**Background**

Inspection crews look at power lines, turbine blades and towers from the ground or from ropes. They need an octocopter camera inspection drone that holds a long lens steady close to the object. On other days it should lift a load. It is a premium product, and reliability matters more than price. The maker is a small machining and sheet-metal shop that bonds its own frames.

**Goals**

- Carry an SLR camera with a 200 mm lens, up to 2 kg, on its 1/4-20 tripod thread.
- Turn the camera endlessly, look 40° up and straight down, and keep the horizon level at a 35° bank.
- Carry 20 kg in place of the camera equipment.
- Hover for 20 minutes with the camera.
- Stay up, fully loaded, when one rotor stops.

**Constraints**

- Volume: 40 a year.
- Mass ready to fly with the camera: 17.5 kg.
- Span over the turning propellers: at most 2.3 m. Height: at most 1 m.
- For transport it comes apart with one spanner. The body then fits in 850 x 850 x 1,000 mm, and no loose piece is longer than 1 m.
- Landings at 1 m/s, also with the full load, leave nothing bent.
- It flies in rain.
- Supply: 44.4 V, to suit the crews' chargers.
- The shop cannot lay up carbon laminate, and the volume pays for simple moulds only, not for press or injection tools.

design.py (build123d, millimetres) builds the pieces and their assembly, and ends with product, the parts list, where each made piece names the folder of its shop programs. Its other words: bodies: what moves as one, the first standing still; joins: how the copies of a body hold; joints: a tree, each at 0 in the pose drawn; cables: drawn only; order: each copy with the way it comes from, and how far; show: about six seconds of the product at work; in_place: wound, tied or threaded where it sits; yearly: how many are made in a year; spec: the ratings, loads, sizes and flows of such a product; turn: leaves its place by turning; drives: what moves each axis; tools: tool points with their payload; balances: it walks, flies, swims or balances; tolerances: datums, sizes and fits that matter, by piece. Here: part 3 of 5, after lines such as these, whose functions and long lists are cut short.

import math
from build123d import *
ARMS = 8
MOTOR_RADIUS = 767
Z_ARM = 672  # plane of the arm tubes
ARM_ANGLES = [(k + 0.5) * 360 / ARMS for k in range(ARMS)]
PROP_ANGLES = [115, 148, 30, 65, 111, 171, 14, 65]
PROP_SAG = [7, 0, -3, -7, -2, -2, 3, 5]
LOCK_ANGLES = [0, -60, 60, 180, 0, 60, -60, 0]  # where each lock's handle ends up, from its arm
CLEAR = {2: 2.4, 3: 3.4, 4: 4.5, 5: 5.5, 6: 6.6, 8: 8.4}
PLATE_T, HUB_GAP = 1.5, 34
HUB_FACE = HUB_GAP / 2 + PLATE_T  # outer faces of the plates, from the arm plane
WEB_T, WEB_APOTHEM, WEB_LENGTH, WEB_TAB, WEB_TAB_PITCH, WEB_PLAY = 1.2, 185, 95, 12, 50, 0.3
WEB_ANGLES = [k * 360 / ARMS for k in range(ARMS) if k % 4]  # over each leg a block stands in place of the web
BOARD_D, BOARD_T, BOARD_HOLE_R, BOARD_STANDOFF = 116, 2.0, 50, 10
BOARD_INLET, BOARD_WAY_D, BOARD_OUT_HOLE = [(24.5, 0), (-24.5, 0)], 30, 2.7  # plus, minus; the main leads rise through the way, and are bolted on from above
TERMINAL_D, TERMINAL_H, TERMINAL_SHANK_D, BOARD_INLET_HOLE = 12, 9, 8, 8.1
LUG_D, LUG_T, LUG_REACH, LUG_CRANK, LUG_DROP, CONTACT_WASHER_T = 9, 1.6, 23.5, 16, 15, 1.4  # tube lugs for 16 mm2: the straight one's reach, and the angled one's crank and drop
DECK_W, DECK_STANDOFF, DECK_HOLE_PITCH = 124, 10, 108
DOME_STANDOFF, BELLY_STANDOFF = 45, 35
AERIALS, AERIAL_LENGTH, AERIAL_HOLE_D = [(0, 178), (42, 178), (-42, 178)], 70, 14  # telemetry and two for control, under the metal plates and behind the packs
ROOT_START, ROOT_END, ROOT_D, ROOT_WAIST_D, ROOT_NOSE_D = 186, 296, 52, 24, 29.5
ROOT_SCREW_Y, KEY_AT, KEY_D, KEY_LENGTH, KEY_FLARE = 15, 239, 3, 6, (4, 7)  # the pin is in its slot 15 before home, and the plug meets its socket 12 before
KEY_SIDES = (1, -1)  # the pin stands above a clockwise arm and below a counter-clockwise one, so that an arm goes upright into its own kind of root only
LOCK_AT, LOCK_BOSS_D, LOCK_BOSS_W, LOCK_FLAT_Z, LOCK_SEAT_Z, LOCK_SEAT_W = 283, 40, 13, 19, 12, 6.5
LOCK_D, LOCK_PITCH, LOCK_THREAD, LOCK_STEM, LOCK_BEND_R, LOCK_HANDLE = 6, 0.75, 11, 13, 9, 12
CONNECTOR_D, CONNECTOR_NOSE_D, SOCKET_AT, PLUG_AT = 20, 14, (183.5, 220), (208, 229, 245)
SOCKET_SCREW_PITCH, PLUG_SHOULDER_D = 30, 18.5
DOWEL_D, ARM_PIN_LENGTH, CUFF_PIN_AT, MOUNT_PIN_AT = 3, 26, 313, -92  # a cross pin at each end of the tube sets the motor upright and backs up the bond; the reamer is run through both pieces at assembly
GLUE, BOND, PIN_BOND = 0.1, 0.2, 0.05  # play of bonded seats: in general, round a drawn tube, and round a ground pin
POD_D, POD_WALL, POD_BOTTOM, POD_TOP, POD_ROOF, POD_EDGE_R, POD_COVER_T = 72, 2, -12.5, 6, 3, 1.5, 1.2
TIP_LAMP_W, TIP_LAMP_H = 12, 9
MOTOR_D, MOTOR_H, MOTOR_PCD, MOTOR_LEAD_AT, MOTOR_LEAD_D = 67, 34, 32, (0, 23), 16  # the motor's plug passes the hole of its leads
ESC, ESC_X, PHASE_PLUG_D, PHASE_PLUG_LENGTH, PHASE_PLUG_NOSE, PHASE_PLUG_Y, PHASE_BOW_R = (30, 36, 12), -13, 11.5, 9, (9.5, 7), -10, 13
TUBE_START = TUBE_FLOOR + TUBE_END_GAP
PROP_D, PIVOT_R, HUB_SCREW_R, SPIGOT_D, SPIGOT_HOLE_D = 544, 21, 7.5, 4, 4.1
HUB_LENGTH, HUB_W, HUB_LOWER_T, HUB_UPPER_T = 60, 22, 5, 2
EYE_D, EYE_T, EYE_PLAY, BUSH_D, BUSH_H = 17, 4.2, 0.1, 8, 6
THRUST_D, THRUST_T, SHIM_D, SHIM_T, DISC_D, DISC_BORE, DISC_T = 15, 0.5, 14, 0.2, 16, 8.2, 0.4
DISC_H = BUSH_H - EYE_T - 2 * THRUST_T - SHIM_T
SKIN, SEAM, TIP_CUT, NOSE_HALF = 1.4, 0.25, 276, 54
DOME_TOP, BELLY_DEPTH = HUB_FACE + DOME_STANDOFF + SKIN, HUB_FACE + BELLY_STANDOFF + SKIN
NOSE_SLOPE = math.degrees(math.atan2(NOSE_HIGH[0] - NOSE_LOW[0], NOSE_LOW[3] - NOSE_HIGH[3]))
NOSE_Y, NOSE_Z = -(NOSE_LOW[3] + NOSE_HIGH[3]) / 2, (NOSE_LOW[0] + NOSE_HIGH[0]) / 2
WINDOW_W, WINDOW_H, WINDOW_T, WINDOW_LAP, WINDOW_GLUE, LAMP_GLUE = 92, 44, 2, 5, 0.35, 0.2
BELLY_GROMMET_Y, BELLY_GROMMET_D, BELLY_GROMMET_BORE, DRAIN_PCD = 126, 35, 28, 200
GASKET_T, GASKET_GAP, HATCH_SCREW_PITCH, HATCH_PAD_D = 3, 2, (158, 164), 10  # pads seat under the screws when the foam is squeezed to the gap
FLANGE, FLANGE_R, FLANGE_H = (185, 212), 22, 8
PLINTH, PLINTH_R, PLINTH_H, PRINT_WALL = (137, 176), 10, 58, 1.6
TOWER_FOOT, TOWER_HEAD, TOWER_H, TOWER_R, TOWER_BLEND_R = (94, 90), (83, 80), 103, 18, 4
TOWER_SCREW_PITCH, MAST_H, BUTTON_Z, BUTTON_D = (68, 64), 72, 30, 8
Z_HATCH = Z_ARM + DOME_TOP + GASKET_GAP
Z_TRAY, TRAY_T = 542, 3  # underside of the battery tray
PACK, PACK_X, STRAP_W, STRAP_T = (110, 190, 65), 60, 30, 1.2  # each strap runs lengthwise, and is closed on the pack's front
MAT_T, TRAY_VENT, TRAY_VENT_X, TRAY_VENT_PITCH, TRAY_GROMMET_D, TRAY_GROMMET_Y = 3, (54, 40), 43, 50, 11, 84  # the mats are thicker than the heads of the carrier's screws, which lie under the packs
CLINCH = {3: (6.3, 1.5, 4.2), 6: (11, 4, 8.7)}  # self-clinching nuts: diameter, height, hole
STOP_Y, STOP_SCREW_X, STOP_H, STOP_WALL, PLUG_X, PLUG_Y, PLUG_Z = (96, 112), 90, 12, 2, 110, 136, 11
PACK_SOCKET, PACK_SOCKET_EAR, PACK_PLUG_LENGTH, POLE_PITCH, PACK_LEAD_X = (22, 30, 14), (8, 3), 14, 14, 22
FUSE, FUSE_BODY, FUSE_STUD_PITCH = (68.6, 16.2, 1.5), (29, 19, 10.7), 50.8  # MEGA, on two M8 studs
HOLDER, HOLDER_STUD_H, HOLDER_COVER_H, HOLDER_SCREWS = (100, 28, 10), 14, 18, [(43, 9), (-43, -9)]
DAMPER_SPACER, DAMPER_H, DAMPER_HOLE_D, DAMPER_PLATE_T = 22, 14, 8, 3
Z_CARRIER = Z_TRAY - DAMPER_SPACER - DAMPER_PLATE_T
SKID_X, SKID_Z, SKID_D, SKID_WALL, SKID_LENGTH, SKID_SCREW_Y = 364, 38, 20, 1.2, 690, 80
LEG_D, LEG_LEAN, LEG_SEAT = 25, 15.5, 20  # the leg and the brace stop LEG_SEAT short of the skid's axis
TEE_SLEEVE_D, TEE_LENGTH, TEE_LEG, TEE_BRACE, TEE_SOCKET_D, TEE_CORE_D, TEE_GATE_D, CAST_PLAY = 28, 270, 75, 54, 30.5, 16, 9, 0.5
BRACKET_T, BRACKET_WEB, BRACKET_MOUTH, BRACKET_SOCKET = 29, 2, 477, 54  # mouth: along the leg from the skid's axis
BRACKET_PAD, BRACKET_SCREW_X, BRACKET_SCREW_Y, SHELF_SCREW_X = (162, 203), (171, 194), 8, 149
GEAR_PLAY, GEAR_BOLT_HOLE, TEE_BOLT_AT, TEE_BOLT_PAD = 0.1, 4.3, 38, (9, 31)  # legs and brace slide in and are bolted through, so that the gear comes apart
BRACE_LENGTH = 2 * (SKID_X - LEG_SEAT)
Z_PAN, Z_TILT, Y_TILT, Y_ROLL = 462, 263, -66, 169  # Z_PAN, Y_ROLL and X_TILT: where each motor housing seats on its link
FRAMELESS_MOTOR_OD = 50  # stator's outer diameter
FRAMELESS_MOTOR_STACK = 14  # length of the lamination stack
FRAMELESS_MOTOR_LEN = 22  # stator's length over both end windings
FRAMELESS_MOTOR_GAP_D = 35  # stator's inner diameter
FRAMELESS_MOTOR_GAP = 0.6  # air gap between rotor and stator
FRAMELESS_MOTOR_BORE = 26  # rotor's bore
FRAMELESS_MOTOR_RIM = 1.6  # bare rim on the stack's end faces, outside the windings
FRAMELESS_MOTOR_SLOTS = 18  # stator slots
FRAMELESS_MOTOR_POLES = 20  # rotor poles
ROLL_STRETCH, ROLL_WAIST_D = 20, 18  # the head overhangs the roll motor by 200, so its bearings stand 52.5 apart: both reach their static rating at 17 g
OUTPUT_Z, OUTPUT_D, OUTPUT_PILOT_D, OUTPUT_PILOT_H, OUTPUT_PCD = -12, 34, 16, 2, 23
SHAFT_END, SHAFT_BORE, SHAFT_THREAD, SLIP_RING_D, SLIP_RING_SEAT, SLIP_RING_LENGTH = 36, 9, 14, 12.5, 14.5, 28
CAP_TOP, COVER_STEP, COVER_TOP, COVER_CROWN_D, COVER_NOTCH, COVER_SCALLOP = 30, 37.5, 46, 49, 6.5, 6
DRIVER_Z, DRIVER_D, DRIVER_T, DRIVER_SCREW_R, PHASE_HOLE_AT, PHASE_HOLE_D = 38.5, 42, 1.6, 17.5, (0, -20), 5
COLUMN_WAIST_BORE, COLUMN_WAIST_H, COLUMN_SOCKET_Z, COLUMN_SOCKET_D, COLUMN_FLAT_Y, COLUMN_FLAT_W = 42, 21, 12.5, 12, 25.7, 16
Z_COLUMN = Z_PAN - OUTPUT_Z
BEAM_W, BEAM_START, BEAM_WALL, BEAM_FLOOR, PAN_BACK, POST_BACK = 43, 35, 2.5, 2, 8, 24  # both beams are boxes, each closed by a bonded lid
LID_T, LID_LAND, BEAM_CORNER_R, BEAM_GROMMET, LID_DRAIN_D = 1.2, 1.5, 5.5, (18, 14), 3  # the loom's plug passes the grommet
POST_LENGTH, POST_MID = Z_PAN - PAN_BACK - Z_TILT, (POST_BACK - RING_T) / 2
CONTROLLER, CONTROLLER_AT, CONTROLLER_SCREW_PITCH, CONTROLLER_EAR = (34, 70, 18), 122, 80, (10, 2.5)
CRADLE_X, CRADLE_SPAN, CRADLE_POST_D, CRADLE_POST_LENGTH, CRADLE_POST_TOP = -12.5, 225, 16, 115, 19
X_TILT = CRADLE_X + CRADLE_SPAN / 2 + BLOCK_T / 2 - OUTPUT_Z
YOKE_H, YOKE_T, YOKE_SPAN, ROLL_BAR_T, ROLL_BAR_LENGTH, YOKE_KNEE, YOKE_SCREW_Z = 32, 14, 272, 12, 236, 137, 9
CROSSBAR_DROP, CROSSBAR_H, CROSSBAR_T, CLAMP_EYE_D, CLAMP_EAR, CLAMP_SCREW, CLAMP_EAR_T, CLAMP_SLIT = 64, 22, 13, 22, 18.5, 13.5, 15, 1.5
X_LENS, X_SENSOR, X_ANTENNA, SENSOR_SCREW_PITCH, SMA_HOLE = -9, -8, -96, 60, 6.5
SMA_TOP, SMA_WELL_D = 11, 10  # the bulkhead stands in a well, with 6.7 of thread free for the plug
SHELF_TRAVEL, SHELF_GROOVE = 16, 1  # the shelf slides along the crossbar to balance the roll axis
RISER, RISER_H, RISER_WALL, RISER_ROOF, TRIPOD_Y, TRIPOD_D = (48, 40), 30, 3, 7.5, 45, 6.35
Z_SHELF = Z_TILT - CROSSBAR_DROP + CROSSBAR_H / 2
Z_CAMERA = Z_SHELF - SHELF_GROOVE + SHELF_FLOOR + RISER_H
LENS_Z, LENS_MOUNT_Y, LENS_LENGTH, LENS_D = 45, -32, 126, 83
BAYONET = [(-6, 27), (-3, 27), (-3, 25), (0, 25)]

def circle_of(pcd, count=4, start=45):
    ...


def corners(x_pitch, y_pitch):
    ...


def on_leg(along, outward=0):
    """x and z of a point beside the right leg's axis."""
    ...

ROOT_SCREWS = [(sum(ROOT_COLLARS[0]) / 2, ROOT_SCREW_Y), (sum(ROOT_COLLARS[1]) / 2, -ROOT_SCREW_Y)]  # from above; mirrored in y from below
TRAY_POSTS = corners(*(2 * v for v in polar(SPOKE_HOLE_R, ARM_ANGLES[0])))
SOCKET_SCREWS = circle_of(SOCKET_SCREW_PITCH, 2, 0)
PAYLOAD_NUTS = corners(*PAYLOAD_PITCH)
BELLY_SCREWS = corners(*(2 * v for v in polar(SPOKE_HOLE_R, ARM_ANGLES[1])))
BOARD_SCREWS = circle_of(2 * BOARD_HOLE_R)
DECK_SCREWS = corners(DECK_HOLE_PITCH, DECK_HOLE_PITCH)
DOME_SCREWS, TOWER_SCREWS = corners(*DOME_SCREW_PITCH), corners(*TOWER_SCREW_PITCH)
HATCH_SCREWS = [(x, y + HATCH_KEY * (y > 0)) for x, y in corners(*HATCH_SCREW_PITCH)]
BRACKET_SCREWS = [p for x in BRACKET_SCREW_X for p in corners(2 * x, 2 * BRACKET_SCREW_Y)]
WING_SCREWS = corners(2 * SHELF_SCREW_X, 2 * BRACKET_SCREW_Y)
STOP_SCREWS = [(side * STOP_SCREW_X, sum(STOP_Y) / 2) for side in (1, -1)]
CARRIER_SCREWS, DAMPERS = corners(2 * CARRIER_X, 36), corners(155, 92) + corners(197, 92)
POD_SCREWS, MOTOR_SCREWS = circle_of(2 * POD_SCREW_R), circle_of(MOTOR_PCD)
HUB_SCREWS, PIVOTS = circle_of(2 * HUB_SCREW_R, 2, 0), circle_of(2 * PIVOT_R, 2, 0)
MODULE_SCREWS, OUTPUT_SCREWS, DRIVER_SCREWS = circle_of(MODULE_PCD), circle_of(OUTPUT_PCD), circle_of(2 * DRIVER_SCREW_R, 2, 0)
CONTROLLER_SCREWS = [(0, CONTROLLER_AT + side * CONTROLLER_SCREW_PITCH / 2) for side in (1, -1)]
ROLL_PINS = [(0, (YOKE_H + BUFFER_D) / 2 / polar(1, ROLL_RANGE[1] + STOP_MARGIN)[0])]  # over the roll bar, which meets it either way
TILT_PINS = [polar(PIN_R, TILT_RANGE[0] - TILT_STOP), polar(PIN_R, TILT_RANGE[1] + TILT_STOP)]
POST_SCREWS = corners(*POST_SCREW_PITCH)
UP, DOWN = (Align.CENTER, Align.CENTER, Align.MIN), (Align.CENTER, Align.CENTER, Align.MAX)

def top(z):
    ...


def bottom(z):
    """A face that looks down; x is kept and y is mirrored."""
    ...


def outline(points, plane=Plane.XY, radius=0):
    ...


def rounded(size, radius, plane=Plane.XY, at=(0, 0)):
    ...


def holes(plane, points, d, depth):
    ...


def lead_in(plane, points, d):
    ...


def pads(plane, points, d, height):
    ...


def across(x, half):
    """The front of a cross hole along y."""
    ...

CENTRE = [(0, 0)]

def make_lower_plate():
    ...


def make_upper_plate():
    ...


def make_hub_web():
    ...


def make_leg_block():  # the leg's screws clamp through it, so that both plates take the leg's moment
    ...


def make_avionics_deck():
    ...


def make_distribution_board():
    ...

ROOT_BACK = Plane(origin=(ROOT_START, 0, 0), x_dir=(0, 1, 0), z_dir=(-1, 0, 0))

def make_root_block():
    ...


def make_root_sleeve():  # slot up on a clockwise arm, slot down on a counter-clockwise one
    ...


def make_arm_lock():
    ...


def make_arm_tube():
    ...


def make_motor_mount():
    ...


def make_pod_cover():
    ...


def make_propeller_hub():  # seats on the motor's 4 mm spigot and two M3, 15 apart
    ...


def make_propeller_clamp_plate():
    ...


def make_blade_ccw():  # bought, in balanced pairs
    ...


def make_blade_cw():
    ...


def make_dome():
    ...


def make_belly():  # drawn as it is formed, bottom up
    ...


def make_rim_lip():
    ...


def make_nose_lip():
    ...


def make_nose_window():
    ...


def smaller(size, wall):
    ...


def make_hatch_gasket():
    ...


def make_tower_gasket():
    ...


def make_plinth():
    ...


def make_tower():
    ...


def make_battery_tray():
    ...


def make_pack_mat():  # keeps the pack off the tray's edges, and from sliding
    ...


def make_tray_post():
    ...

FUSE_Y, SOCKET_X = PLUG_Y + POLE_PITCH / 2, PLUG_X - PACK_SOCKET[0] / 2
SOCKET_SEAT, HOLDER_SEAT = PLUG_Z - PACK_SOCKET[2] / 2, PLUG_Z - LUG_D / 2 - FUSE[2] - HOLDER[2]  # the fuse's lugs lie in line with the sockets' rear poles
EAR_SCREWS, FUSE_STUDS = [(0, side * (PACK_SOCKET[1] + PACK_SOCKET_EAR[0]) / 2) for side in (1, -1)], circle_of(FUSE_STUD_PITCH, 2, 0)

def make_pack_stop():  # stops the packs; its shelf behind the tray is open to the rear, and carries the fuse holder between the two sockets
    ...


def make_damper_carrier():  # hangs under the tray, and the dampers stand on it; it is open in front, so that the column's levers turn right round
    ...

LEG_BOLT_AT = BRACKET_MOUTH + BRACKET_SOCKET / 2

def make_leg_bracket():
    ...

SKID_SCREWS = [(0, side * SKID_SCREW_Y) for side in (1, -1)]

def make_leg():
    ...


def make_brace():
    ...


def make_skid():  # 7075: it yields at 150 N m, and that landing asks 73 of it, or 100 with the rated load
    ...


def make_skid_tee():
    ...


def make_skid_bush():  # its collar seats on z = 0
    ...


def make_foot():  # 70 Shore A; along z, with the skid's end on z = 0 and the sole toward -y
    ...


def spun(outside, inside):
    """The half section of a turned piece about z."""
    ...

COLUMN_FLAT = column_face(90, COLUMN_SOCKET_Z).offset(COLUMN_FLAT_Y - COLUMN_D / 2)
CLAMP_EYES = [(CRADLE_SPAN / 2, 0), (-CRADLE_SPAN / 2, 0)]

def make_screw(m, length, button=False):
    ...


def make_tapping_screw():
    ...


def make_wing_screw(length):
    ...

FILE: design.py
def make_clamp_lever(length):
    with BuildPart() as lever:
        revolve(spun([(-length, 2), (0, 2), (0, 4.5), (8, 4.5), (9, 3.5)], [(-length, 0), (9, 0)]), Axis.Z)
        with BuildSketch(top(4.5)):
            with Locations((10, 0)):
                SlotOverall(24, 6)
        extrude(amount=3.5)
    return lever.part


def make_tripod_screw():
    with BuildPart() as screw:
        revolve(spun([(-12, TRIPOD_D / 2), (0, TRIPOD_D / 2), (0, 7), (3, 7)], [(-12, 0), (3, 0)]), Axis.Z)
        with Locations((0, 0, 3)):
            Box(14, 1.6, 1.5, align=DOWN, mode=Mode.SUBTRACT)
    return screw.part


def make_nut(d, across_flats, height):
    with BuildPart() as nut:
        with BuildSketch():
            RegularPolygon(across_flats / 2, 6, major_radius=False)
            Circle(d / 2, mode=Mode.SUBTRACT)
        extrude(amount=height)
    return nut.part


def make_lock_nut():
    with BuildPart() as nut:
        add(make_nut(4, 7, 3.2))
        revolve(spun([(3.2, 3.3), (5, 2.8)], [(3.2, 2), (5, 2)]), Axis.Z)
    return nut.part


def make_clinch_nut(m):  # its shank goes down into the sheet
    d, height, shank_d = CLINCH[m]
    with BuildPart() as nut:
        revolve(spun([(-0.9, shank_d / 2), (0, shank_d / 2), (0, d / 2), (height, d / 2)], [(-0.9, m / 2), (height, m / 2)]), Axis.Z)
    return nut.part


def make_pin(d, length):
    with BuildPart() as pin:
        Cylinder(d / 2, length, align=UP)
        chamfer(pin.edges().filter_by(GeomType.CIRCLE), 0.3)
    return pin.part


def make_standoff(length):
    return make_nut(3, 5.5, length)


def make_ring(bore, d, width):
    with BuildPart() as ring:
        Cylinder(d / 2, width, align=UP)
        holes(top(width), CENTRE, bore, width)
    return ring.part


def make_disc_spring():  # at its working height; it is 0.9 high when free
    with BuildPart() as spring:
        revolve(spun([(0, DISC_D / 2), (DISC_T, DISC_D / 2)], [(DISC_H - DISC_T, DISC_BORE / 2), (DISC_H, DISC_BORE / 2)]), Axis.Z)
    return spring.part


def make_inner_ring(bearing):
    bore, d, width = bearing
    return make_ring(bore, bore + 0.32 * (d - bore), width)


def make_outer_ring(bearing):  # with its balls and shields
    bore, d, width = bearing
    shield, race = (bore + 0.36 * (d - bore)) / 2, (bore + 0.7 * (d - bore)) / 2
    with BuildPart() as ring:
        revolve(spun([(0, d / 2), (width, d / 2)], [(0, race), (0.3, race), (0.3, shield), (width - 0.3, shield), (width - 0.3, race), (width, race)]), Axis.Z)
    return ring.part


def make_case(size, radius=3):
    """A unit in a plain case, standing on z = 0."""
    with BuildPart() as case:
        extrude(rounded(size[:2], radius), size[2])
        chamfer(case.edges().group_by(Axis.Z)[-1], min(0.8, size[2] / 4))
    return case.part


# rotor motor
MOTOR_BASE_H, MOTOR_TUBE_D, MOTOR_TUBE_H, MOTOR_BEARING, MOTOR_BEARING_Z = 5.5, 22, 27, (8, 16, 5), (3, 22)


def make_motor_base():
    with BuildPart() as base:
        Cylinder(MOTOR_D / 2 - 2, MOTOR_BASE_H, align=UP)
        holes(top(MOTOR_BASE_H), circle_of(2 * MOTOR_LEAD_AT[1], 4, 0), 12.4, MOTOR_BASE_H)  # drains, and the way of the leads
        pads(top(0), CENTRE, MOTOR_TUBE_D, MOTOR_TUBE_H)
        holes(top(MOTOR_BASE_H), MOTOR_SCREWS, 4, MOTOR_BASE_H)
        holes(top(MOTOR_TUBE_H), CENTRE, MOTOR_BEARING[1] - 2, MOTOR_TUBE_H)
        holes(top(MOTOR_TUBE_H), CENTRE, MOTOR_BEARING[1], MOTOR_BEARING[2])
        holes(bottom(0), CENTRE, MOTOR_BEARING[1], MOTOR_BEARING_Z[0] + MOTOR_BEARING[2])
    return base.part


def make_motor_stator():
    with BuildPart() as stator:
        revolve(spun([(8, 18), (8, 27.5), (11, 28.5), (11, 30), (23, 30), (23, 28.5), (26, 27.5), (26, 18)], [(11, 18), (11, MOTOR_TUBE_D / 2), (23, MOTOR_TUBE_D / 2), (23, 18)]), Axis.Z)
        with PolarLocations(25, 24):
            Box(13, 1.2, MOTOR_H, align=UP, mode=Mode.SUBTRACT)
    return stator.part


def make_motor_bell():
    r = MOTOR_D / 2
    outside = [(1, 5.2), (2.9, 5.2), (2.9, 3.98), (27.1, 3.98), (27.1, 5.2), (28, 5.2), (28, 12), (30, 13), (30, 27), (27, 30.3), (7, 30.3), (7, r), (10, r), (10, r - 0.4), (25, r - 0.4), (25, r),
               (29, r), (32.5, r - 4), (32.5, 12), (MOTOR_H, 12), (MOTOR_H, SPIGOT_D / 2), (MOTOR_H + 3.6, SPIGOT_D / 2), (MOTOR_H + 4, 1.6)]
    with BuildPart() as bell:
        revolve(spun(outside, [(1, 0), (MOTOR_H + 4, 0)]), Axis.Z)
        holes(top(MOTOR_H), circle_of(41, 6, 30), 11, 6)  # cooling windows
        holes(top(MOTOR_H), HUB_SCREWS, 3, 6)
    return bell.part


PHASE_SOCKET = Plane(origin=(ESC_X + ESC[0] / 2, PHASE_PLUG_Y, POD_BOTTOM + ESC[2] / 2), x_dir=(0, 1, 0), z_dir=(1, 0, 0))


def make_motor_plug():  # its shoulder seats on z = 0
    with BuildPart() as plug:
        pads(bottom(0), CENTRE, *PHASE_PLUG_NOSE)
        with Locations((PHASE_PLUG_NOSE[0] - 1, 0, 0)):
            Box(PHASE_PLUG_NOSE[0], *PHASE_PLUG_NOSE, align=DOWN, mode=Mode.SUBTRACT)  # key
        pads(top(0), CENTRE, PHASE_PLUG_D, PHASE_PLUG_LENGTH)
    return plug.part


def make_speed_controller():  # about the motor's axis; the arm's lead enters opposite the motor's socket
    with BuildPart() as unit:
        add(Pos(ESC_X, 0, POD_BOTTOM) * make_case(ESC))
        add(PHASE_SOCKET.location * make_motor_plug(), mode=Mode.SUBTRACT)
    return unit.part


def make_tip_lamp():
    with BuildPart() as lamp:
        Cylinder(POD_D / 2, TIP_LAMP_H - GLUE, align=UP)
        with Locations((POD_D / 2, 0, 0)):
            Box(10, TIP_LAMP_W, TIP_LAMP_H, align=UP, mode=Mode.INTERSECT)
    return lamp.part


def make_arm_socket():
    with BuildPart() as socket:
        pads(Plane.YZ.offset(SOCKET_AT[0]), CENTRE, CONNECTOR_D - GLUE, SOCKET_AT[1] - SOCKET_AT[0])
        with BuildSketch(ROOT_BACK):
            SlotOverall(SOCKET_SCREW_PITCH + 8, CONNECTOR_D + 2)  # flange
            with Locations(*SOCKET_SCREWS):
                Circle(CLEAR[3] / 2, mode=Mode.SUBTRACT)
        extrude(amount=ROOT_START - SOCKET_AT[0])
        holes(Plane.YZ.offset(SOCKET_AT[1]), CENTRE, CONNECTOR_NOSE_D + 2 * GLUE, SOCKET_AT[1] - PLUG_AT[0])
        lead_in(Plane.YZ.offset(SOCKET_AT[1]), CENTRE, CONNECTOR_NOSE_D + 2 * GLUE)
        with Locations((PLUG_AT[0], 0, CONNECTOR_NOSE_D / 2 - 1)):
            Box(10, 2.6, 2, align=(Align.MIN, Align.CENTER, Align.MIN))  # key
    return socket.part


def make_arm_plug():
    with BuildPart() as plug:
        pads(Plane.YZ.offset(PLUG_AT[0]), CENTRE, CONNECTOR_NOSE_D, PLUG_AT[1] - PLUG_AT[0])
        with Locations((PLUG_AT[0], 0, CONNECTOR_NOSE_D / 2 - 1.2)):
            Box(12, 3, 2, align=(Align.MIN, Align.CENTER, Align.MIN), mode=Mode.SUBTRACT)  # keyway
        pads(Plane.YZ.offset(PLUG_AT[1]), CENTRE, CONNECTOR_D - GLUE, PLUG_AT[2] - PLUG_AT[1])
        with Locations((PLUG_AT[1], 0, 0)):
            Box(KEY_AT - PLUG_AT[1], KEY_D, CONNECTOR_D / 2 + 0.7, align=(Align.MIN, Align.CENTER, Align.MIN))  # locating rib
    return plug.part


def make_pack():
    with BuildPart() as pack:
        Box(*PACK, align=UP)
        fillet(pack.edges(), 5)
    return pack.part


def make_strap():
    with BuildPart() as strap:
        for grow, mode in ((STRAP_T, Mode.ADD), (0, Mode.SUBTRACT)):
            with BuildSketch(Plane.YZ) as loop:
                with Locations((0, (PACK[2] - MAT_T - TRAY_T) / 2)):
                    Rectangle(PACK[1] + 2 * grow, PACK[2] + MAT_T + TRAY_T + 2 * grow)
                fillet(loop.vertices().group_by(Axis.Y)[-1], 5 + grow)
                fillet(loop.vertices().group_by(Axis.Y)[0], 0.8 + grow)
            extrude(amount=STRAP_W / 2, both=True, mode=mode)
    return strap.part


def pack_connector(wall):
    """The section of the battery connector, so far inside its shell; the cut corner keys it."""
    y, z = PACK_SOCKET[1] / 2 - wall, PACK_SOCKET[2] / 2 - wall
    return outline([(-y, -z), (y, -z), (y, z - 3), (y - 3, z), (-y, z)], Plane.YZ)


def make_pack_socket():  # along x, its mouth on x = 0
    with BuildPart() as socket:
        extrude(pack_connector(0), PACK_SOCKET[0], dir=(-1, 0, 0))
        with BuildSketch(Plane.XY.shift_origin((-PACK_SOCKET[0] / 2, 0, 0)).offset(-PACK_SOCKET[2] / 2)):
            SlotOverall(PACK_SOCKET[1] + 2 * PACK_SOCKET_EAR[0], PACK_SOCKET_EAR[0], rotation=90)
            with Locations(*EAR_SCREWS):
                Circle(CLEAR[3] / 2, mode=Mode.SUBTRACT)
        extrude(amount=PACK_SOCKET_EAR[1])
        extrude(pack_connector(1.5), 12, dir=(-1, 0, 0), mode=Mode.SUBTRACT)
    return socket.part


def make_pack_plug():
    with BuildPart() as plug:
        extrude(pack_connector(0), PACK_PLUG_LENGTH, dir=(1, 0, 0))
        extrude(pack_connector(1.5), 11.5, dir=(-1, 0, 0))
    return plug.part


HOLDER_FOOT_T, HOLDER_WALL = 3, 1.2

def make_fuse_holder():
    with BuildPart() as holder:
        extrude(rounded(HOLDER[:2], 3), HOLDER[2])
        extrude(rounded(smaller(FUSE_BODY, -1), 2, top(HOLDER_FOOT_T)), HOLDER[2], mode=Mode.SUBTRACT)
        pads(top(HOLDER[2]), FUSE_STUDS, 8, HOLDER_STUD_H)
        with Locations(*((*p, HOLDER[2]) for p in corners(FUSE_STUD_PITCH + 1.5 * LUG_REACH, LUG_D + HOLDER_WALL))):
            Box(8, HOLDER_WALL, LUG_D, align=UP)  # ribs that keep the lugs from turning
        holes(top(HOLDER[2]), HOLDER_SCREWS, 6.5, HOLDER[2] - HOLDER_FOOT_T)
        holes(top(HOLDER[2]), HOLDER_SCREWS, CLEAR[3], HOLDER[2])
    return holder.part


def make_fuse_cover():  # clips on the holder
    with BuildPart() as cover:
        add(make_case((*HOLDER[:2], HOLDER_COVER_H)))
        extrude(rounded(smaller(HOLDER, HOLDER_WALL), 3 - HOLDER_WALL), HOLDER_COVER_H - HOLDER_WALL, mode=Mode.SUBTRACT)
        Box(HOLDER[0], LUG_D + 1, FUSE[2] + LUG_D + 0.5, align=UP, mode=Mode.SUBTRACT)  # ways of the leads
    return cover.part


def make_main_fuse():
    with BuildPart() as fuse:
        extrude(rounded(FUSE[:2], 2), FUSE[2])
        extrude(rounded(FUSE_BODY[:2], 2, top(FUSE[2] / 2)), FUSE_BODY[2] / 2, both=True)
        holes(top(FUSE[2]), FUSE_STUDS, 8.7, FUSE[2])
    return fuse.part


def make_fuse_lug():  # along x from its stud, as crimped
    with BuildPart() as lug:
        with BuildSketch():
            Circle(7.5)
            Rectangle(LUG_REACH / 2 + 2, LUG_D, align=(Align.MIN, Align.CENTER))
            Circle(CLEAR[8] / 2, mode=Mode.SUBTRACT)
        extrude(amount=LUG_T)
        pads(Plane.YZ.offset(LUG_REACH / 2), [(0, LUG_D / 2)], LUG_D - GLUE, LUG_REACH / 2)
    return lug.part


def make_board_lug():  # its barrel hangs toward -x, as crimped
    with BuildPart() as lug:
        with BuildSketch():
            Circle(TERMINAL_D / 2)
            Rectangle(LUG_CRANK, LUG_D, align=(Align.MAX, Align.CENTER))
            Circle(CLEAR[6] / 2, mode=Mode.SUBTRACT)
        extrude(amount=LUG_T)
        pads(top(-LUG_DROP), [(-LUG_CRANK, 0)], LUG_D, LUG_DROP + LUG_T)
    return lug.part


def make_board_terminal():  # its shoulder seats on z = 0
    shank, end = TERMINAL_SHANK_D / 2, -BOARD_T - 1
    with BuildPart() as terminal:
        revolve(spun([(end, shank), (0, shank), (0, TERMINAL_D / 2), (TERMINAL_H, TERMINAL_D / 2)], [(end, 3), (TERMINAL_H, 3)]), Axis.Z)
    return terminal.part


GIMBAL_SOCKET_IN, GIMBAL_SOCKET_OUT, GIMBAL_PLUG_LENGTH = 8, 8, 26


def make_gimbal_socket():  # its flange seats on z = 0
    r = COLUMN_SOCKET_D / 2
    with BuildPart() as socket:
        revolve(spun([(-GIMBAL_SOCKET_IN, r), (0, r), (0, 7.5), (2, 7.5), (2, r), (GIMBAL_SOCKET_OUT, r)], [(-GIMBAL_SOCKET_IN, 0), (0, 0), (0, 4.5), (GIMBAL_SOCKET_OUT, 4.5)]), Axis.Z)
    return socket.part


def make_gimbal_plug():  # its sleeve meets the socket on z = 0
    with BuildPart() as plug:
        revolve(spun([(-7.5, 4.5), (0, 4.5), (0, 6.5), (18, 6.5), (GIMBAL_PLUG_LENGTH, 5)], [(-7.5, 0), (GIMBAL_PLUG_LENGTH, 0)]), Axis.Z)
    return plug.part


CURRENT_SENSOR, SENSOR_WINDOW_D, SENSOR_WINDOW_Z = (34, 14, 34), 20, 17  # the window passes the lead's lug


def make_current_sensor():
    with BuildPart() as sensor:
        add(make_case(CURRENT_SENSOR, 2))
        holes(across(0, CURRENT_SENSOR[1] / 2), [(0, SENSOR_WINDOW_Z)], SENSOR_WINDOW_D, CURRENT_SENSOR[1])
    return sensor.part


def make_grommet(hole, bore, wall, lip):
    r = hole / 2
    with BuildPart() as grommet:
        revolve(spun([(-lip, r + lip / 2), (0, r + lip), (0, r), (wall, r), (wall, r + lip), (wall + lip, r + lip / 2)], [(-lip, bore / 2), (wall + lip, bore / 2)]), Axis.Z)
    return grommet.part


def make_cable_bush(hole, bore, length):  # its collar lies on z = 0
    with BuildPart() as bush:
        revolve(spun([(-length, hole / 2 - 0.1), (0.5 - length, hole / 2 + 0.1), (0, hole / 2 + 0.1), (0, hole / 2 + 1), (0.8, hole / 2 + 1)], [(-length, bore / 2), (0.8, bore / 2)]), Axis.Z)
    return bush.part


def make_damper():
    neck = DAMPER_HOLE_D / 2
    lower = [(-DAMPER_PLATE_T - 2, neck + 0.4), (-DAMPER_PLATE_T, neck + 2), (-DAMPER_PLATE_T, neck), (0, neck), (0, 7), (1.5, 7), (3.5, 8.6), (6, 9.4)]
    hollow = [(-DAMPER_PLATE_T - 2, 2), (1.5, 2), (4, 6.2), (6, 7.2)]
    both = lambda half: half + [(DAMPER_H - z, r) for z, r in half[::-1]]
    with BuildPart() as damper:
        revolve(spun(both(lower), both(hollow)), Axis.Z)
    return damper.part


def make_satellite_receiver():
    with BuildPart() as puck:
        Cylinder(30, 15, align=UP)
        fillet(puck.edges().sort_by(Axis.Z)[-1], 6)
    return puck.part


def make_arming_button():
    with BuildPart() as button:
        revolve(spun([(-14, BUTTON_D / 2), (0, BUTTON_D / 2), (0, 5.5), (1.5, 5.5), (1.5, 3.5), (3, 3.5)], [(-14, 0), (3, 0)]), Axis.Z)
    return button.part


def make_frameless_motor_stack():
    with BuildPart() as stack:
        with Locations((0, 0, FRAMELESS_MOTOR_STACK / 2)):
            Cylinder(FRAMELESS_MOTOR_OD / 2, FRAMELESS_MOTOR_STACK)
            Cylinder(FRAMELESS_MOTOR_GAP_D / 2, FRAMELESS_MOTOR_STACK, mode=Mode.SUBTRACT)
        with Locations((0, 0, FRAMELESS_MOTOR_STACK / 2)):
            with PolarLocations(FRAMELESS_MOTOR_GAP_D / 2, FRAMELESS_MOTOR_SLOTS):
                Box(2.4, 1.2, FRAMELESS_MOTOR_STACK, mode=Mode.SUBTRACT)  # slot mouths between the teeth
    return stack.part


def make_frameless_motor_windings():
    tall = (FRAMELESS_MOTOR_LEN - FRAMELESS_MOTOR_STACK) / 2
    outer, inner = FRAMELESS_MOTOR_OD / 2 - FRAMELESS_MOTOR_RIM, FRAMELESS_MOTOR_GAP_D / 2 + 1.3
    with BuildPart() as windings:
        for z in (-tall / 2, FRAMELESS_MOTOR_STACK + tall / 2):
            with Locations((0, 0, z)):
                Cylinder(outer, tall)
                Cylinder(inner, tall, mode=Mode.SUBTRACT)
        ends = windings.edges().filter_by(GeomType.CIRCLE).group_by(Axis.Z)
        chamfer(ends[0] + ends[-1], tall * 0.3)
        for z in (-tall, FRAMELESS_MOTOR_STACK + tall):
            with Locations((0, 0, z)):
                with PolarLocations((outer + inner) / 2, FRAMELESS_MOTOR_SLOTS):
                    Box(outer - inner + 2, 0.5 + FRAMELESS_MOTOR_OD / 150, tall * 1.5, mode=Mode.SUBTRACT)  # between the coils
    return windings.part


def make_frameless_motor_rotor():
    outer = FRAMELESS_MOTOR_GAP_D / 2 - FRAMELESS_MOTOR_GAP
    with BuildPart() as rotor:
        with Locations((0, 0, FRAMELESS_MOTOR_STACK / 2)):
            Cylinder(outer, FRAMELESS_MOTOR_STACK + 4)  # the magnets stand 2 mm out at each end
            Cylinder(FRAMELESS_MOTOR_BORE / 2, FRAMELESS_MOTOR_STACK + 4, mode=Mode.SUBTRACT)
            with PolarLocations(outer, FRAMELESS_MOTOR_POLES):
                Box((outer - FRAMELESS_MOTOR_BORE / 2) * 1.1, 0.5, FRAMELESS_MOTOR_STACK + 4, mode=Mode.SUBTRACT)  # between the magnets
    return rotor.part


NUT_H = 4


def make_shaft_nut():
    with BuildPart() as nut:
        revolve(spun([(0, 8.9), (0.6, 10), (NUT_H, 10)], [(0, SHAFT_THREAD / 2), (NUT_H, SHAFT_THREAD / 2)]), Axis.Z)
        with PolarLocations(10, 4):
            Box(2, 3, NUT_H, align=UP, mode=Mode.SUBTRACT)
    return nut.part


SLIP_STEM_D, SLIP_RING_DEPTH, DRIVER_SOCKET, DRIVER_SOCKET_X = 6, 24.5, (4, 12, 3.6), 10


def make_axis_driver():  # board with its bridge, encoder chip, two sockets and two soldered spacers
    with BuildPart() as driver:
        add(make_ring(SLIP_STEM_D + GLUE, DRIVER_D, DRIVER_T))
        pads(bottom(0), DRIVER_SCREWS, 4.2, DRIVER_Z - CAP_TOP)
        holes(top(DRIVER_T), DRIVER_SCREWS, 2.2, DRIVER_Z - CAP_TOP + DRIVER_T)
        with Locations((0, 11, DRIVER_T), (0, -11, DRIVER_T)):
            Box(9, 7, 1.2, align=UP)
        with Locations((0, -9.5, 0)):
            Box(3, 3, 0.9, align=DOWN)
        with Locations((0, 17, 0)):
            Box(12, 5, 6.5, align=DOWN)
        with Locations((DRIVER_SOCKET_X, 0, DRIVER_T)):
            Box(*DRIVER_SOCKET, align=UP)  # takes the flat lead that comes through the shaft
    return driver.part


def make_slip_ring_body():
    with BuildPart() as body:
        pads(bottom(SLIP_RING_SEAT), CENTRE, SLIP_RING_D - GLUE, SLIP_RING_LENGTH)
        holes(top(SLIP_RING_SEAT), CENTRE, SLIP_STEM_D + GLUE, SLIP_RING_DEPTH)
    return body.part


def make_slip_ring_rotor():
    with BuildPart() as rotor:
        pads(bottom(DRIVER_Z + DRIVER_T), CENTRE, SLIP_STEM_D, DRIVER_Z + DRIVER_T - SLIP_RING_SEAT + SLIP_RING_DEPTH - GLUE)
    return rotor.part


def make_gimbal_controller():
    with BuildPart() as unit:
        add(make_case(CONTROLLER, 4))
        extrude(rounded((CONTROLLER_EAR[0], CONTROLLER_SCREW_PITCH + CONTROLLER_EAR[0]), 4), CONTROLLER_EAR[1])
        holes(top(CONTROLLER_EAR[1]), [(x, y - CONTROLLER_AT) for x, y in CONTROLLER_SCREWS], CLEAR[3], CONTROLLER_EAR[1])
    return unit.part


def make_plug(d, cap_d, cap_h, depth):
    with BuildPart() as plug:
        pads(top(0), CENTRE, cap_d, cap_h)
        fillet(plug.edges().sort_by(Axis.Z)[-1], 0.6 * cap_h)
        pads(bottom(0), CENTRE, d + 0.4, depth)  # soft, and squeezed into its bore
    return plug.part


SENSOR, SENSOR_Y, TRANSMITTER, TRANSMITTER_AT = (80, 56, 17), -14, (66, 48, 14), (-8, -28)


def make_inertial_unit():  # hangs under z = 0
    screws = [(side * SENSOR_SCREW_PITCH / 2, 0) for side in (1, -1)]
    with BuildPart() as unit:
        extrude(rounded(SENSOR[:2], 5, at=(0, SENSOR_Y)), -SENSOR[2])
        holes(top(0), screws, CLEAR[3], SENSOR[2])
        holes(bottom(-SENSOR[2]), screws, 6.2, 3.5)
    return unit.part


def make_video_transmitter():  # hangs under z = 0
    with BuildPart() as unit:
        extrude(rounded(TRANSMITTER[:2], 3), -TRANSMITTER[2])
        pads(Plane.YZ.offset(TRANSMITTER[0] / 2), [(-14, -9)], 3, 50)  # whip aerial of its control link
        with Locations(*((x, -TRANSMITTER[1] / 2, -6) for x in (-2, 8, 20))):
            Box(7, 8, 3.5, mode=Mode.SUBTRACT)  # ports
    return unit.part


SMA_D, SMA_PITCH = 6.35, 0.706


def make_video_antenna():  # hangs under z = 0
    with BuildPart() as antenna:
        revolve(spun([(-91, 7), (-90, 8), (-22, 8), (-12, 4.5), (0, 4.5), (0, SMA_D / 2), (SMA_TOP, SMA_D / 2)], [(-91, 0), (SMA_TOP, 0)]), Axis.Z)
    return antenna.part


def make_aerial():  # hangs under z = 0
    with BuildPart() as aerial:
        revolve(spun([(-AERIAL_LENGTH, 3), (1 - AERIAL_LENGTH, 4), (-12, 4.5), (0, 4.5), (0, SMA_D / 2), (SMA_TOP, SMA_D / 2)], [(-AERIAL_LENGTH, 0), (SMA_TOP, 0)]), Axis.Z)
    return aerial.part


def bayonet():
    with BuildPart() as mount:
        revolve(spun(BAYONET, [(BAYONET[0][0], 0), (0, 0)]), Axis.Z)
    return mount.part


COUPLER, COUPLER_AT, CAMERA_REGULATOR, CAMERA_REGULATOR_X = (21, 38, 56), (-77, -20, 1), (24, 14, 10), -26


def make_dc_coupler():  # lies in the grip, in the battery's place
    with BuildPart() as coupler:
        add(Pos(COUPLER_AT) * make_case(COUPLER))
    return coupler.part


def make_camera_body():  # its origin is the tripod socket
    with BuildPart() as body:
        extrude(outline([(-97, 0), (50, 0), (55, 20), (55, 76), (36, 86), (-40, 86), (-97, 78)], Plane.XZ.offset(-24), 9), 50, dir=(0, -1, 0))
        fillet(body.edges().group_by(Axis.Y)[0] + body.edges().group_by(Axis.Y)[-1], 5)
        with BuildPart() as grip:
            extrude(rounded((38, 56), 16, top(1), (-77.5, -24)), 72)
            fillet(grip.edges().group_by(Axis.Z)[-1], 12)
        with BuildPart() as prism:
            loft([rounded((78, 54), 16, top(62), (0, -2)), rounded((66, 56), 16, top(92), (0, -3.5)), rounded((36, 42), 12, top(112), (0, -1))])
        with Locations((0, 4, 112)):
            Box(20, 20, 3, align=UP)  # flash shoe
        pads(top(78), [(40, 2)], 23, 14)  # mode dial
        pads(top(68), [(-78, -38)], 10, 6)  # shutter button
        pads(Plane.XZ.offset(20), [(0, LENS_Z)], 76, -LENS_MOUNT_Y - 20)
        add(Pos(0, LENS_MOUNT_Y, LENS_Z) * Rot(90, 0, 0) * bayonet(), mode=Mode.SUBTRACT)
        pads(Plane.XZ.offset(20), [(46, 36)], 13, 10)  # lens release
        extrude(rounded((74, 52), 3, Plane.XZ.offset(-23), (6, 38)), 2, dir=(0, 1, 0), mode=Mode.SUBTRACT)  # screen
        holes(bottom(0), CENTRE, TRIPOD_D, 7)
        extrude(rounded(smaller(COUPLER, -GLUE), 3, at=COUPLER_AT[:2]), COUPLER_AT[2] + COUPLER[2], mode=Mode.SUBTRACT)  # battery bay
    return body.part


def make_lens():  # along z from its mount
    r = LENS_D / 2
    barrel = [(0, 33), (10, 34), (16, r - 4), (46, r - 4), (48, r - 1), (90, r - 1), (92, r - 2.5), (104, r - 2.5), (106, r),
              (LENS_LENGTH, r), (LENS_LENGTH, r - 3), (LENS_LENGTH - 5, r - 4), (LENS_LENGTH - 9, r - 4)]
    with BuildPart() as lens:
        revolve(spun(BAYONET + barrel, [(BAYONET[0][0], 0), (LENS_LENGTH - 9, 0)]), Axis.Z)
    return lens.part


def make_lens_glass():
    with BuildPart() as glass:
        with BuildSketch(Plane.XZ):
            with BuildLine():
                Polyline((0, 7), (0, 0), (LENS_D / 2 - 4, 0), (LENS_D / 2 - 4, 2))
                TangentArc((0, 7), (LENS_D / 2 - 4, 2), tangent=(1, 0))
            make_face()
        revolve(axis=Axis.Z)
    return glass.part


# ================================================================ places
FLIP = Rot(180, 0, 0)
HUB = Pos(0, 0, Z_ARM)
ARM = [HUB * Rot(0, 0, a) for a in ARM_ANGLES]
KEYED = [arm * Rot(90 - 90 * KEY_SIDES[k % 2], 0, 0) for k, arm in enumerate(ARM)]  # z toward the key pin
POD = [arm * Pos(MOTOR_RADIUS, 0, 0) for arm in ARM]
MOTOR = [pod * Pos(0, 0, POD_TOP) for pod in POD]
BELL = [motor * Rot(0, 0, prop - a) for motor, prop, a in zip(MOTOR, PROP_ANGLES, ARM_ANGLES)]
PROP = [bell * Pos(0, 0, MOTOR_H) for bell in BELL]
BLADE = [[prop * Rot(0, 0, turn) * Pos(PIVOT_R, 0, HUB_LOWER_T + BUSH_H - THRUST_T - EYE_T / 2) * Rot(0, 0, way * sag) for turn, way in ((0, 1), (180, -1))] for prop, sag in zip(PROP, PROP_SAG)]
PROP_H = HUB_LOWER_T + BUSH_H + HUB_UPPER_T
Z_LOWER, Z_UPPER, Z_BELLY = Z_ARM - HUB_FACE, Z_ARM + HUB_FACE, Z_ARM - BELLY_DEPTH
Z_BOARD = Z_LOWER + PLATE_T + BOARD_STANDOFF
Z_DECK = Z_UPPER + DECK_STANDOFF + PLATE_T  # its upper face
Z_PACK, Z_PLINTH = Z_TRAY + TRAY_T, Z_HATCH + PLINTH_H
Z_TOWER = Z_PLINTH + GASKET_GAP
NOSE = HUB * Pos(0, NOSE_Y, NOSE_Z) * Rot(NOSE_SLOPE, 0, 0)
SIDE = [Rot(0, 0, 0), Rot(0, 0, 180)]  # right, left
TEE = [side * Pos(SKID_X, 0, SKID_Z) for side in SIDE]
PACKS = [(PACK_X, 0), (-PACK_X, 0)]
PACK_PLUG = [Pos(side * PLUG_X, PLUG_Y, Z_PACK + PLUG_Z) * turn for side, turn in zip((1, -1), SIDE)]
FUSE_HOLDER = Pos(0, FUSE_Y, Z_PACK + HOLDER_SEAT)
FUSE_LUGS = [FUSE_HOLDER * side * Pos(*FUSE_STUDS[0], HOLDER[2] + FUSE[2]) for side in SIDE]
TERMINALS = [side * Pos(*BOARD_INLET[0], Z_BOARD + BOARD_T) for side in SIDE]
PAN = Pos(0, 0, Z_PAN) * Rot(0, 180, 0)
ROLL = Plane(origin=(0, Y_ROLL, Z_TILT), x_dir=(-1, 0, 0), z_dir=(0, 1, 0)).location
TILT = Plane(origin=(X_TILT, Y_TILT, Z_TILT), x_dir=(0, 0, -1), z_dir=(1, 0, 0)).location
MODULE = [PAN, ROLL * Rot(0, 0, 180), TILT * Rot(0, 0, -90)]  # the notches of the roll and the tilt motor's covers look down, out of the rain
TAIL = [module * Pos(0, 0, stretch) for module, stretch in zip(MODULE, (0, ROLL_STRETCH, 0))]  # all from the bearing cap back
STOP_PINS = [frame * Pos(*p) * FLIP for frame, pins in ((ROLL, ROLL_PINS), (TILT, TILT_PINS)) for p in pins]
COLUMN, PAN_SLIDE_SCREWS = Pos(0, 0, Z_COLUMN), [(x, Y_ROLL + POST_MID + y) for x, y in POST_SCREWS]
GIMBAL_SOCKET = COLUMN * COLUMN_FLAT.location
PAN_LID, POST_LID = PAN * Pos(0, 0, PAN_BACK - LID_T), ROLL * Pos(0, 0, POST_BACK - LID_T)
LEG = [tee * Rot(0, -LEG_LEAN, 0) for tee in TEE]
GEAR_BOLTS = [(Pos(side * x, 0, z) * Rot(90, 0, 0), grip) for (x, z), grip in ((on_leg(LEG_BOLT_AT), BRACKET_T), ((SKID_X - TEE_BOLT_AT, SKID_Z), TEE_BOLT_PAD[1])) for side in (1, -1)]
ROLL_BAR = ROLL * Pos(0, 0, OUTPUT_Z)
YOKE = [Pos(X_TILT, Y_TILT, Z_TILT), Pos(X_TILT - YOKE_SPAN, Y_TILT, Z_TILT) * Rot(0, 180, 0)]
IDLER = Plane(origin=(0, Y_TILT, Z_TILT), x_dir=(0, 0, -1), z_dir=(-1, 0, 0)).location  # its z is the aircraft's -x
CROSSBAR = Pos(CRADLE_X, Y_TILT, Z_TILT - CROSSBAR_DROP)
Z_POST_END, Z_UNDER_BAR = Z_TILT - CRADLE_POST_TOP - CRADLE_POST_LENGTH, Z_SHELF - CROSSBAR_H
SHELF = Pos(X_LENS, Y_TILT, Z_SHELF - SHELF_GROOVE)
CRADLE_POSTS = [(CRADLE_X + x, Y_TILT) for x, _ in CLAMP_EYES]
CAMERA = Pos(X_LENS, Y_TILT + TRIPOD_Y, Z_CAMERA)
LENS = CAMERA * Pos(0, LENS_MOUNT_Y, LENS_Z) * Rot(90, 0, 0)
INERTIAL = Pos(X_SENSOR, Y_TILT, Z_UNDER_BAR)
VIDEO = INERTIAL * Pos(*TRANSMITTER_AT, -SENSOR[2])
# avionics
FLIGHT_CONTROLLER, PAD_T, REGULATOR, RADIO, NOSE_LAMP = (44, 82, 16), 3, (22, 40, 12), (26, 40, 12), (88, 38, 9)
REGULATOR_AT, RADIO_AT, CURRENT_SENSOR_AT = [(-46, 23), (-46, -23)], [(46, 23), (46, -23)], (11, 66)
LINE_FUSE, LINE_FUSE_AT = (30, 12, 12), Rot(0, 0, ARM_ANGLES[2]) * Pos(100, 0, Z_UPPER)


def at(points, z, turn=Location(), frame=Location()):
    return [frame * Pos(x, y, z) * turn for x, y in points]


def each(frames, points, z, turn=Location()):
    return [place for frame in frames for place in at(points, z, turn, frame)]


def crosswise(length):
    """Lays a pin along y, with its middle on the origin."""
    return Pos(0, length / 2, 0) * Rot(90, 0, 0)


def put(piece, places):
    return [place * piece for place in places]


if __name__ == "__main__":
    blade_ccw, blade_cw = make_blade_ccw(), make_blade_cw()
    m3x6, m3x8, m4x8, m4x10, m4x12 = (make_screw(m, length, True) for m, length in ((3, 6), (3, 8), (4, 8), (4, 10), (4, 12)))
    tapping_screw, short_lever, sma_nut, aerial = make_tapping_screw(), make_clamp_lever(10), make_nut(SMA_D, 7.9, 1.8), make_aerial()
    assembly = Compound(children=[
        Pos(0, 0, Z_LOWER) * make_lower_plate(),  # Lower plate-1
        Pos(0, 0, Z_UPPER - PLATE_T) * make_upper_plate(),  # Upper plate-1
        *put(make_hub_web(), [HUB * Rot(0, 0, a) * Plane.YZ.offset(WEB_APOTHEM - WEB_T / 2).location for a in WEB_ANGLES]),  # Hub web
        *put(make_leg_block(), [HUB * side for side in SIDE]),  # Leg block
        *put(make_root_block(), ARM),  # Root block
        *put(make_pin(KEY_D, KEY_LENGTH), each(KEYED, [(KEY_AT, 0)], HUB_GAP / 2 - KEY_LENGTH)),  # Key pin
        *put(make_arm_socket(), KEYED),  # Arm socket
        *put(m3x8, each([arm * ROOT_BACK.location for arm in ARM], SOCKET_SCREWS, ROOT_START - SOCKET_AT[0])),  # Socket screw, thread lock
        *put(m3x8, each(ARM, [(x, -y) for x, y in ROOT_SCREWS], -HUB_FACE, FLIP) + each(ARM, ROOT_SCREWS, HUB_FACE)),  # Root screw, thread lock
        *put(make_standoff(BOARD_STANDOFF), at(BOARD_SCREWS, Z_BOARD - BOARD_STANDOFF)),  # Board standoff
        Pos(0, 0, Z_BOARD) * make_distribution_board(),  # Distribution board-1
        *put(make_board_terminal(), TERMINALS),  # Board terminal
        *put(make_board_lug(), each(TERMINALS, CENTRE, TERMINAL_H)),  # Board lug
        *put(make_ring(6.4, 14, CONTACT_WASHER_T), each(TERMINALS, CENTRE, TERMINAL_H + LUG_T)),  # Terminal washer
        *put(make_screw(6, 10), each(TERMINALS, CENTRE, TERMINAL_H + LUG_T + CONTACT_WASHER_T)),  # Terminal screw
        *put(m3x6, at(BOARD_SCREWS, Z_LOWER, FLIP) + at(BOARD_SCREWS, Z_BOARD + BOARD_T)),  # Board screw
        *put(make_standoff(DECK_STANDOFF), at(DECK_SCREWS, Z_UPPER)),  # Deck standoff
        *put(m3x6, at(DECK_SCREWS, Z_UPPER - PLATE_T, FLIP) + at(DECK_SCREWS, Z_DECK)),  # Deck screw
        Pos(0, 0, Z_DECK - PLATE_T) * make_avionics_deck(),  # Avionics deck-1
        Pos(0, 0, Z_DECK) * make_case((*FLIGHT_CONTROLLER[:2], PAD_T)),  # Controller pad-1
        Pos(0, 0, Z_DECK + PAD_T) * make_case(FLIGHT_CONTROLLER, 5),  # Flight controller-1
        Pos(*REGULATOR_AT[0], Z_DECK) * make_case(REGULATOR),  # Payload regulator-1
        Pos(*REGULATOR_AT[1], Z_DECK) * make_case(REGULATOR),  # Avionics regulator-1
        LINE_FUSE_AT * make_case(LINE_FUSE),  # Gimbal fuse-1
        Pos(*RADIO_AT[0], Z_DECK) * make_case(RADIO),  # Telemetry radio-1
        Pos(*RADIO_AT[1], Z_DECK) * make_case(RADIO),  # Control receiver-1
        Pos(*AERIALS[0], Z_LOWER) * aerial,  # Telemetry aerial-1
        *put(aerial, at(AERIALS[1:], Z_LOWER)),  # Control aerial
        *put(sma_nut, at(AERIALS, Z_LOWER + PLATE_T)),  # Aerial nut
        *put(make_standoff(DOME_STANDOFF), at(DOME_SCREWS + HATCH_SCREWS, Z_UPPER)),  # Dome standoff
        *put(make_standoff(BELLY_STANDOFF), at(BELLY_SCREWS, Z_BELLY + SKIN)),  # Belly standoff
        *put(m3x8, at(DOME_SCREWS + HATCH_SCREWS, Z_UPPER - PLATE_T, FLIP) + at(BELLY_SCREWS, Z_LOWER + PLATE_T)),  # Standoff screw
        HUB * make_dome(),  # Dome-1
        HUB * Rot(0, 180, 0) * make_belly(),  # Belly-1
        *put(make_rim_lip(), [HUB * Rot(0, 0, k * 360 / ARMS) for k in range(ARMS) if k != ARMS // 2 - 1]),  # Rim lip
        HUB * make_nose_lip(),  # Nose lip-1
        *put(m3x8, at(DOME_SCREWS, Z_ARM + DOME_TOP) + at(BELLY_SCREWS, Z_BELLY, FLIP)),  # Cover screw
        NOSE * Pos(0, 0, WINDOW_GLUE) * make_nose_window(),  # Nose window-1
        NOSE * Pos(0, 0, -SKIN - LAMP_GLUE) * FLIP * make_case(NOSE_LAMP),  # Nose lamp-1
        Pos(0, BELLY_GROMMET_Y, Z_BELLY) * make_grommet(BELLY_GROMMET_D, BELLY_GROMMET_BORE, SKIN, 2.5),  # Belly grommet-1
        Pos(*CURRENT_SENSOR_AT, Z_BELLY + SKIN) * make_current_sensor(),  # Current sensor-1
        Pos(0, 0, Z_HATCH - GASKET_GAP) * make_hatch_gasket(),  # Hatch gasket-1
        Pos(0, 0, Z_HATCH) * make_plinth(),  # Plinth-1
        Pos(0, 0, Z_PLINTH) * make_tower_gasket(),  # Tower gasket-1
        Pos(0, 0, Z_TOWER) * make_tower(),  # Tower-1
        *put(tapping_screw, at(TOWER_SCREWS, Z_PLINTH - PRINT_WALL, FLIP)),  # Tower screw
        Pos(0, 0, Z_PLINTH + MAST_H) * make_satellite_receiver(),  # Satellite receiver-1
        Pos(TOWER_FOOT[0] / 2, 0, Z_TOWER + BUTTON_Z) * Rot(0, 90, 0) * make_arming_button(),  # Arming button-1
        *put(make_ring(3.2, 7, 0.5), at(HATCH_SCREWS, Z_HATCH + FLANGE_H)),  # Hatch washer
        *put(make_wing_screw(16), at(HATCH_SCREWS, Z_HATCH + FLANGE_H + 0.5, Rot(0, 0, 45))),  # Hatch thumb screw
        *put(make_arm_lock(), [arm * Pos(LOCK_AT, 0, LOCK_SEAT_Z) * Rot(0, 0, a) for arm, a in zip(ARM, LOCK_ANGLES)]),  # Arm lock
        *put(make_nut(LOCK_D, 10, 3), each(ARM, [(LOCK_AT, 0)], LOCK_FLAT_Z)),  # Lock jam nut
        *put(make_root_sleeve(), KEYED),  # Root sleeve
        *put(make_arm_plug(), KEYED),  # Arm plug
        *put(make_arm_tube(), [arm * Pos(TUBE_START, 0, 0) * Rot(0, 90, 0) for arm in ARM]),  # Arm tube
        *put(make_motor_mount(), POD),  # Motor mount
        *put(make_pin(DOWEL_D, ARM_PIN_LENGTH), each(ARM, [(CUFF_PIN_AT, 0), (MOTOR_RADIUS + MOUNT_PIN_AT, 0)], 0, crosswise(ARM_PIN_LENGTH))),  # Arm pin
        *put(make_pod_cover(), each(POD, CENTRE, POD_BOTTOM - POD_COVER_T)),  # Pod cover
        *put(m3x8, each(POD, POD_SCREWS, POD_BOTTOM - POD_COVER_T, FLIP)),  # Pod screw, thread lock
        *put(make_speed_controller(), POD),  # Speed controller
        *put(make_motor_plug(), [pod * PHASE_SOCKET.location for pod in POD]),  # Motor plug
        *put(make_tip_lamp(), each(POD, CENTRE, POD_BOTTOM)),  # Tip lamp
        *put(make_cable_bush(MOTOR_LEAD_D, MOTOR_LEAD_D - 2, POD_ROOF), each(MOTOR, [MOTOR_LEAD_AT], -POD_ROOF, FLIP)),  # Motor lead bush
        *put(make_motor_base(), MOTOR),  # Motor base
        *put(make_motor_stator(), MOTOR),  # Motor stator
        *put(make_ring(*MOTOR_BEARING), [motor * Pos(0, 0, z) for motor in MOTOR for z in MOTOR_BEARING_Z]),  # Motor bearing
        *put(make_motor_bell(), BELL),  # Motor bell
        *put(m4x8, each(MOTOR, MOTOR_SCREWS, -POD_ROOF, FLIP)),  # Motor screw, thread lock
        *put(make_propeller_hub(), PROP),  # Propeller hub

        *put(make_propeller_clamp_plate(), each(PROP, CENTRE, HUB_LOWER_T + BUSH_H)),  # Propeller clamp plate
        *put(make_ring(3.2, 6, BUSH_H), each(PROP, HUB_SCREWS, HUB_LOWER_T)),  # Hub spacer
        *put(make_ring(4.3, BUSH_D, BUSH_H), each(PROP, PIVOTS, HUB_LOWER_T)),  # Pivot bush
        *put(make_disc_spring(), each(PROP, PIVOTS, HUB_LOWER_T)),  # Blade disc spring
        *put(make_ring(BUSH_D + EYE_PLAY, SHIM_D, SHIM_T), each(PROP, PIVOTS, HUB_LOWER_T + DISC_H)),  # Blade shim
        *put(make_ring(BUSH_D + EYE_PLAY, THRUST_D, THRUST_T), each(sum(BLADE, []), CENTRE, -EYE_T / 2 - THRUST_T) + each(sum(BLADE, []), CENTRE, EYE_T / 2)),  # Blade thrust washer
        *put(make_screw(3, 18, True), each(PROP, HUB_SCREWS, PROP_H)),  # Hub screw, thread lock
        *put(blade_cw, sum(BLADE[::2], [])),  # Propeller blade CW
        *put(blade_ccw, sum(BLADE[1::2], [])),  # Propeller blade CCW
        *put(make_screw(4, 14, True), each(PROP, PIVOTS, PROP_H)),  # Pivot screw, thread lock
        Pos(0, 0, Z_TRAY) * make_battery_tray(),  # Battery tray-1
        *put(make_tray_post(), at(TRAY_POSTS, Z_PACK)),  # Tray post
        *put(m4x10, at(TRAY_POSTS, Z_LOWER + PLATE_T) + at(TRAY_POSTS, Z_TRAY, FLIP)),  # Post screw, thread lock
        Pos(0, TRAY_GROMMET_Y, Z_TRAY) * make_grommet(TRAY_GROMMET_D, 8, TRAY_T, 1.2),  # Tray grommet-1
        *put(make_clinch_nut(6), at(PAYLOAD_NUTS, Z_PACK)),  # Payload nut
        *put(make_pack_mat(), [side * Pos(PACK_X, 0, Z_PACK) for side in SIDE]),  # Pack mat
        *put(make_pack(), at(PACKS, Z_PACK + MAT_T)),  # Battery pack
        *put(make_strap(), at(PACKS, Z_PACK + MAT_T)),  # Battery strap
        Pos(0, 0, Z_PACK) * make_pack_stop(),  # Pack stop-1
        *put(tapping_screw, at(STOP_SCREWS, Z_TRAY, FLIP)),  # Stop screw
        *put(make_pack_socket(), PACK_PLUG),  # Pack socket
        *put(tapping_screw, each(PACK_PLUG, [(SOCKET_X - PLUG_X, y) for _, y in EAR_SCREWS], PACK_SOCKET_EAR[1] - PACK_SOCKET[2] / 2)),  # Pack socket screw
        *put(make_pack_plug(), PACK_PLUG),  # Pack plug
        FUSE_HOLDER * make_fuse_holder(),  # Fuse holder-1
        *put(tapping_screw, at(HOLDER_SCREWS, HOLDER_FOOT_T, frame=FUSE_HOLDER)),  # Fuse holder screw
        FUSE_HOLDER * Pos(0, 0, HOLDER[2]) * make_main_fuse(),  # Main fuse-1
        *put(make_fuse_lug(), FUSE_LUGS),  # Fuse lug
        *put(make_nut(8, 13, 6.8), each(FUSE_LUGS, CENTRE, LUG_T)),  # Fuse nut
        FUSE_HOLDER * Pos(0, 0, HOLDER[2]) * make_fuse_cover(),  # Fuse cover-1
        *put(make_leg_bracket(), [side * Pos(BRACKET_PAD[0], 0, Z_LOWER) for side in SIDE]),  # Leg bracket
        *put(make_screw(4, 45), at(BRACKET_SCREWS, Z_UPPER)),  # Bracket screw, thread lock
        *put(m4x10, at(WING_SCREWS, Z_PACK)),  # Tray screw, thread lock
        *put(make_leg(), each(LEG, CENTRE, LEG_SEAT)),  # Leg
        *put(make_skid_tee(), TEE),  # Skid tee
        *put(make_skid(), [tee * Rot(90, 0, 0) * Pos(0, 0, -SKID_LENGTH / 2) for tee in TEE]),  # Skid
        *put(make_skid_bush(), [tee * end * Rot(90, 0, 0) * Pos(0, 0, TEE_LENGTH / 2) for tee in TEE for end in SIDE]),  # Skid bush
        *put(make_foot(), [tee * end * Rot(90, 0, 0) * Pos(0, 0, SKID_LENGTH / 2) for tee in TEE for end in SIDE]),  # Foot
        Pos(-BRACE_LENGTH / 2, 0, SKID_Z) * Rot(0, 90, 0) * make_brace(),  # Brace-1
        *put(m3x8, each(TEE, SKID_SCREWS, TEE_SLEEVE_D / 2)),  # Skid screw, thread lock
        *put(make_screw(4, 40), [place * Pos(0, 0, grip / 2) for place, grip in GEAR_BOLTS]),  # Gear bolt
        *put(make_lock_nut(), [place * FLIP * Pos(0, 0, grip / 2) for place, grip in GEAR_BOLTS]),  # Gear nut
        *put(make_standoff(DAMPER_SPACER), at(CARRIER_SCREWS, Z_TRAY - DAMPER_SPACER)),  # Carrier standoff
        *put(m3x8, at(CARRIER_SCREWS, Z_CARRIER, FLIP) + at(CARRIER_SCREWS, Z_PACK)),  # Carrier screw, thread lock
        Pos(0, 0, Z_CARRIER) * make_damper_carrier(),  # Damper carrier-1
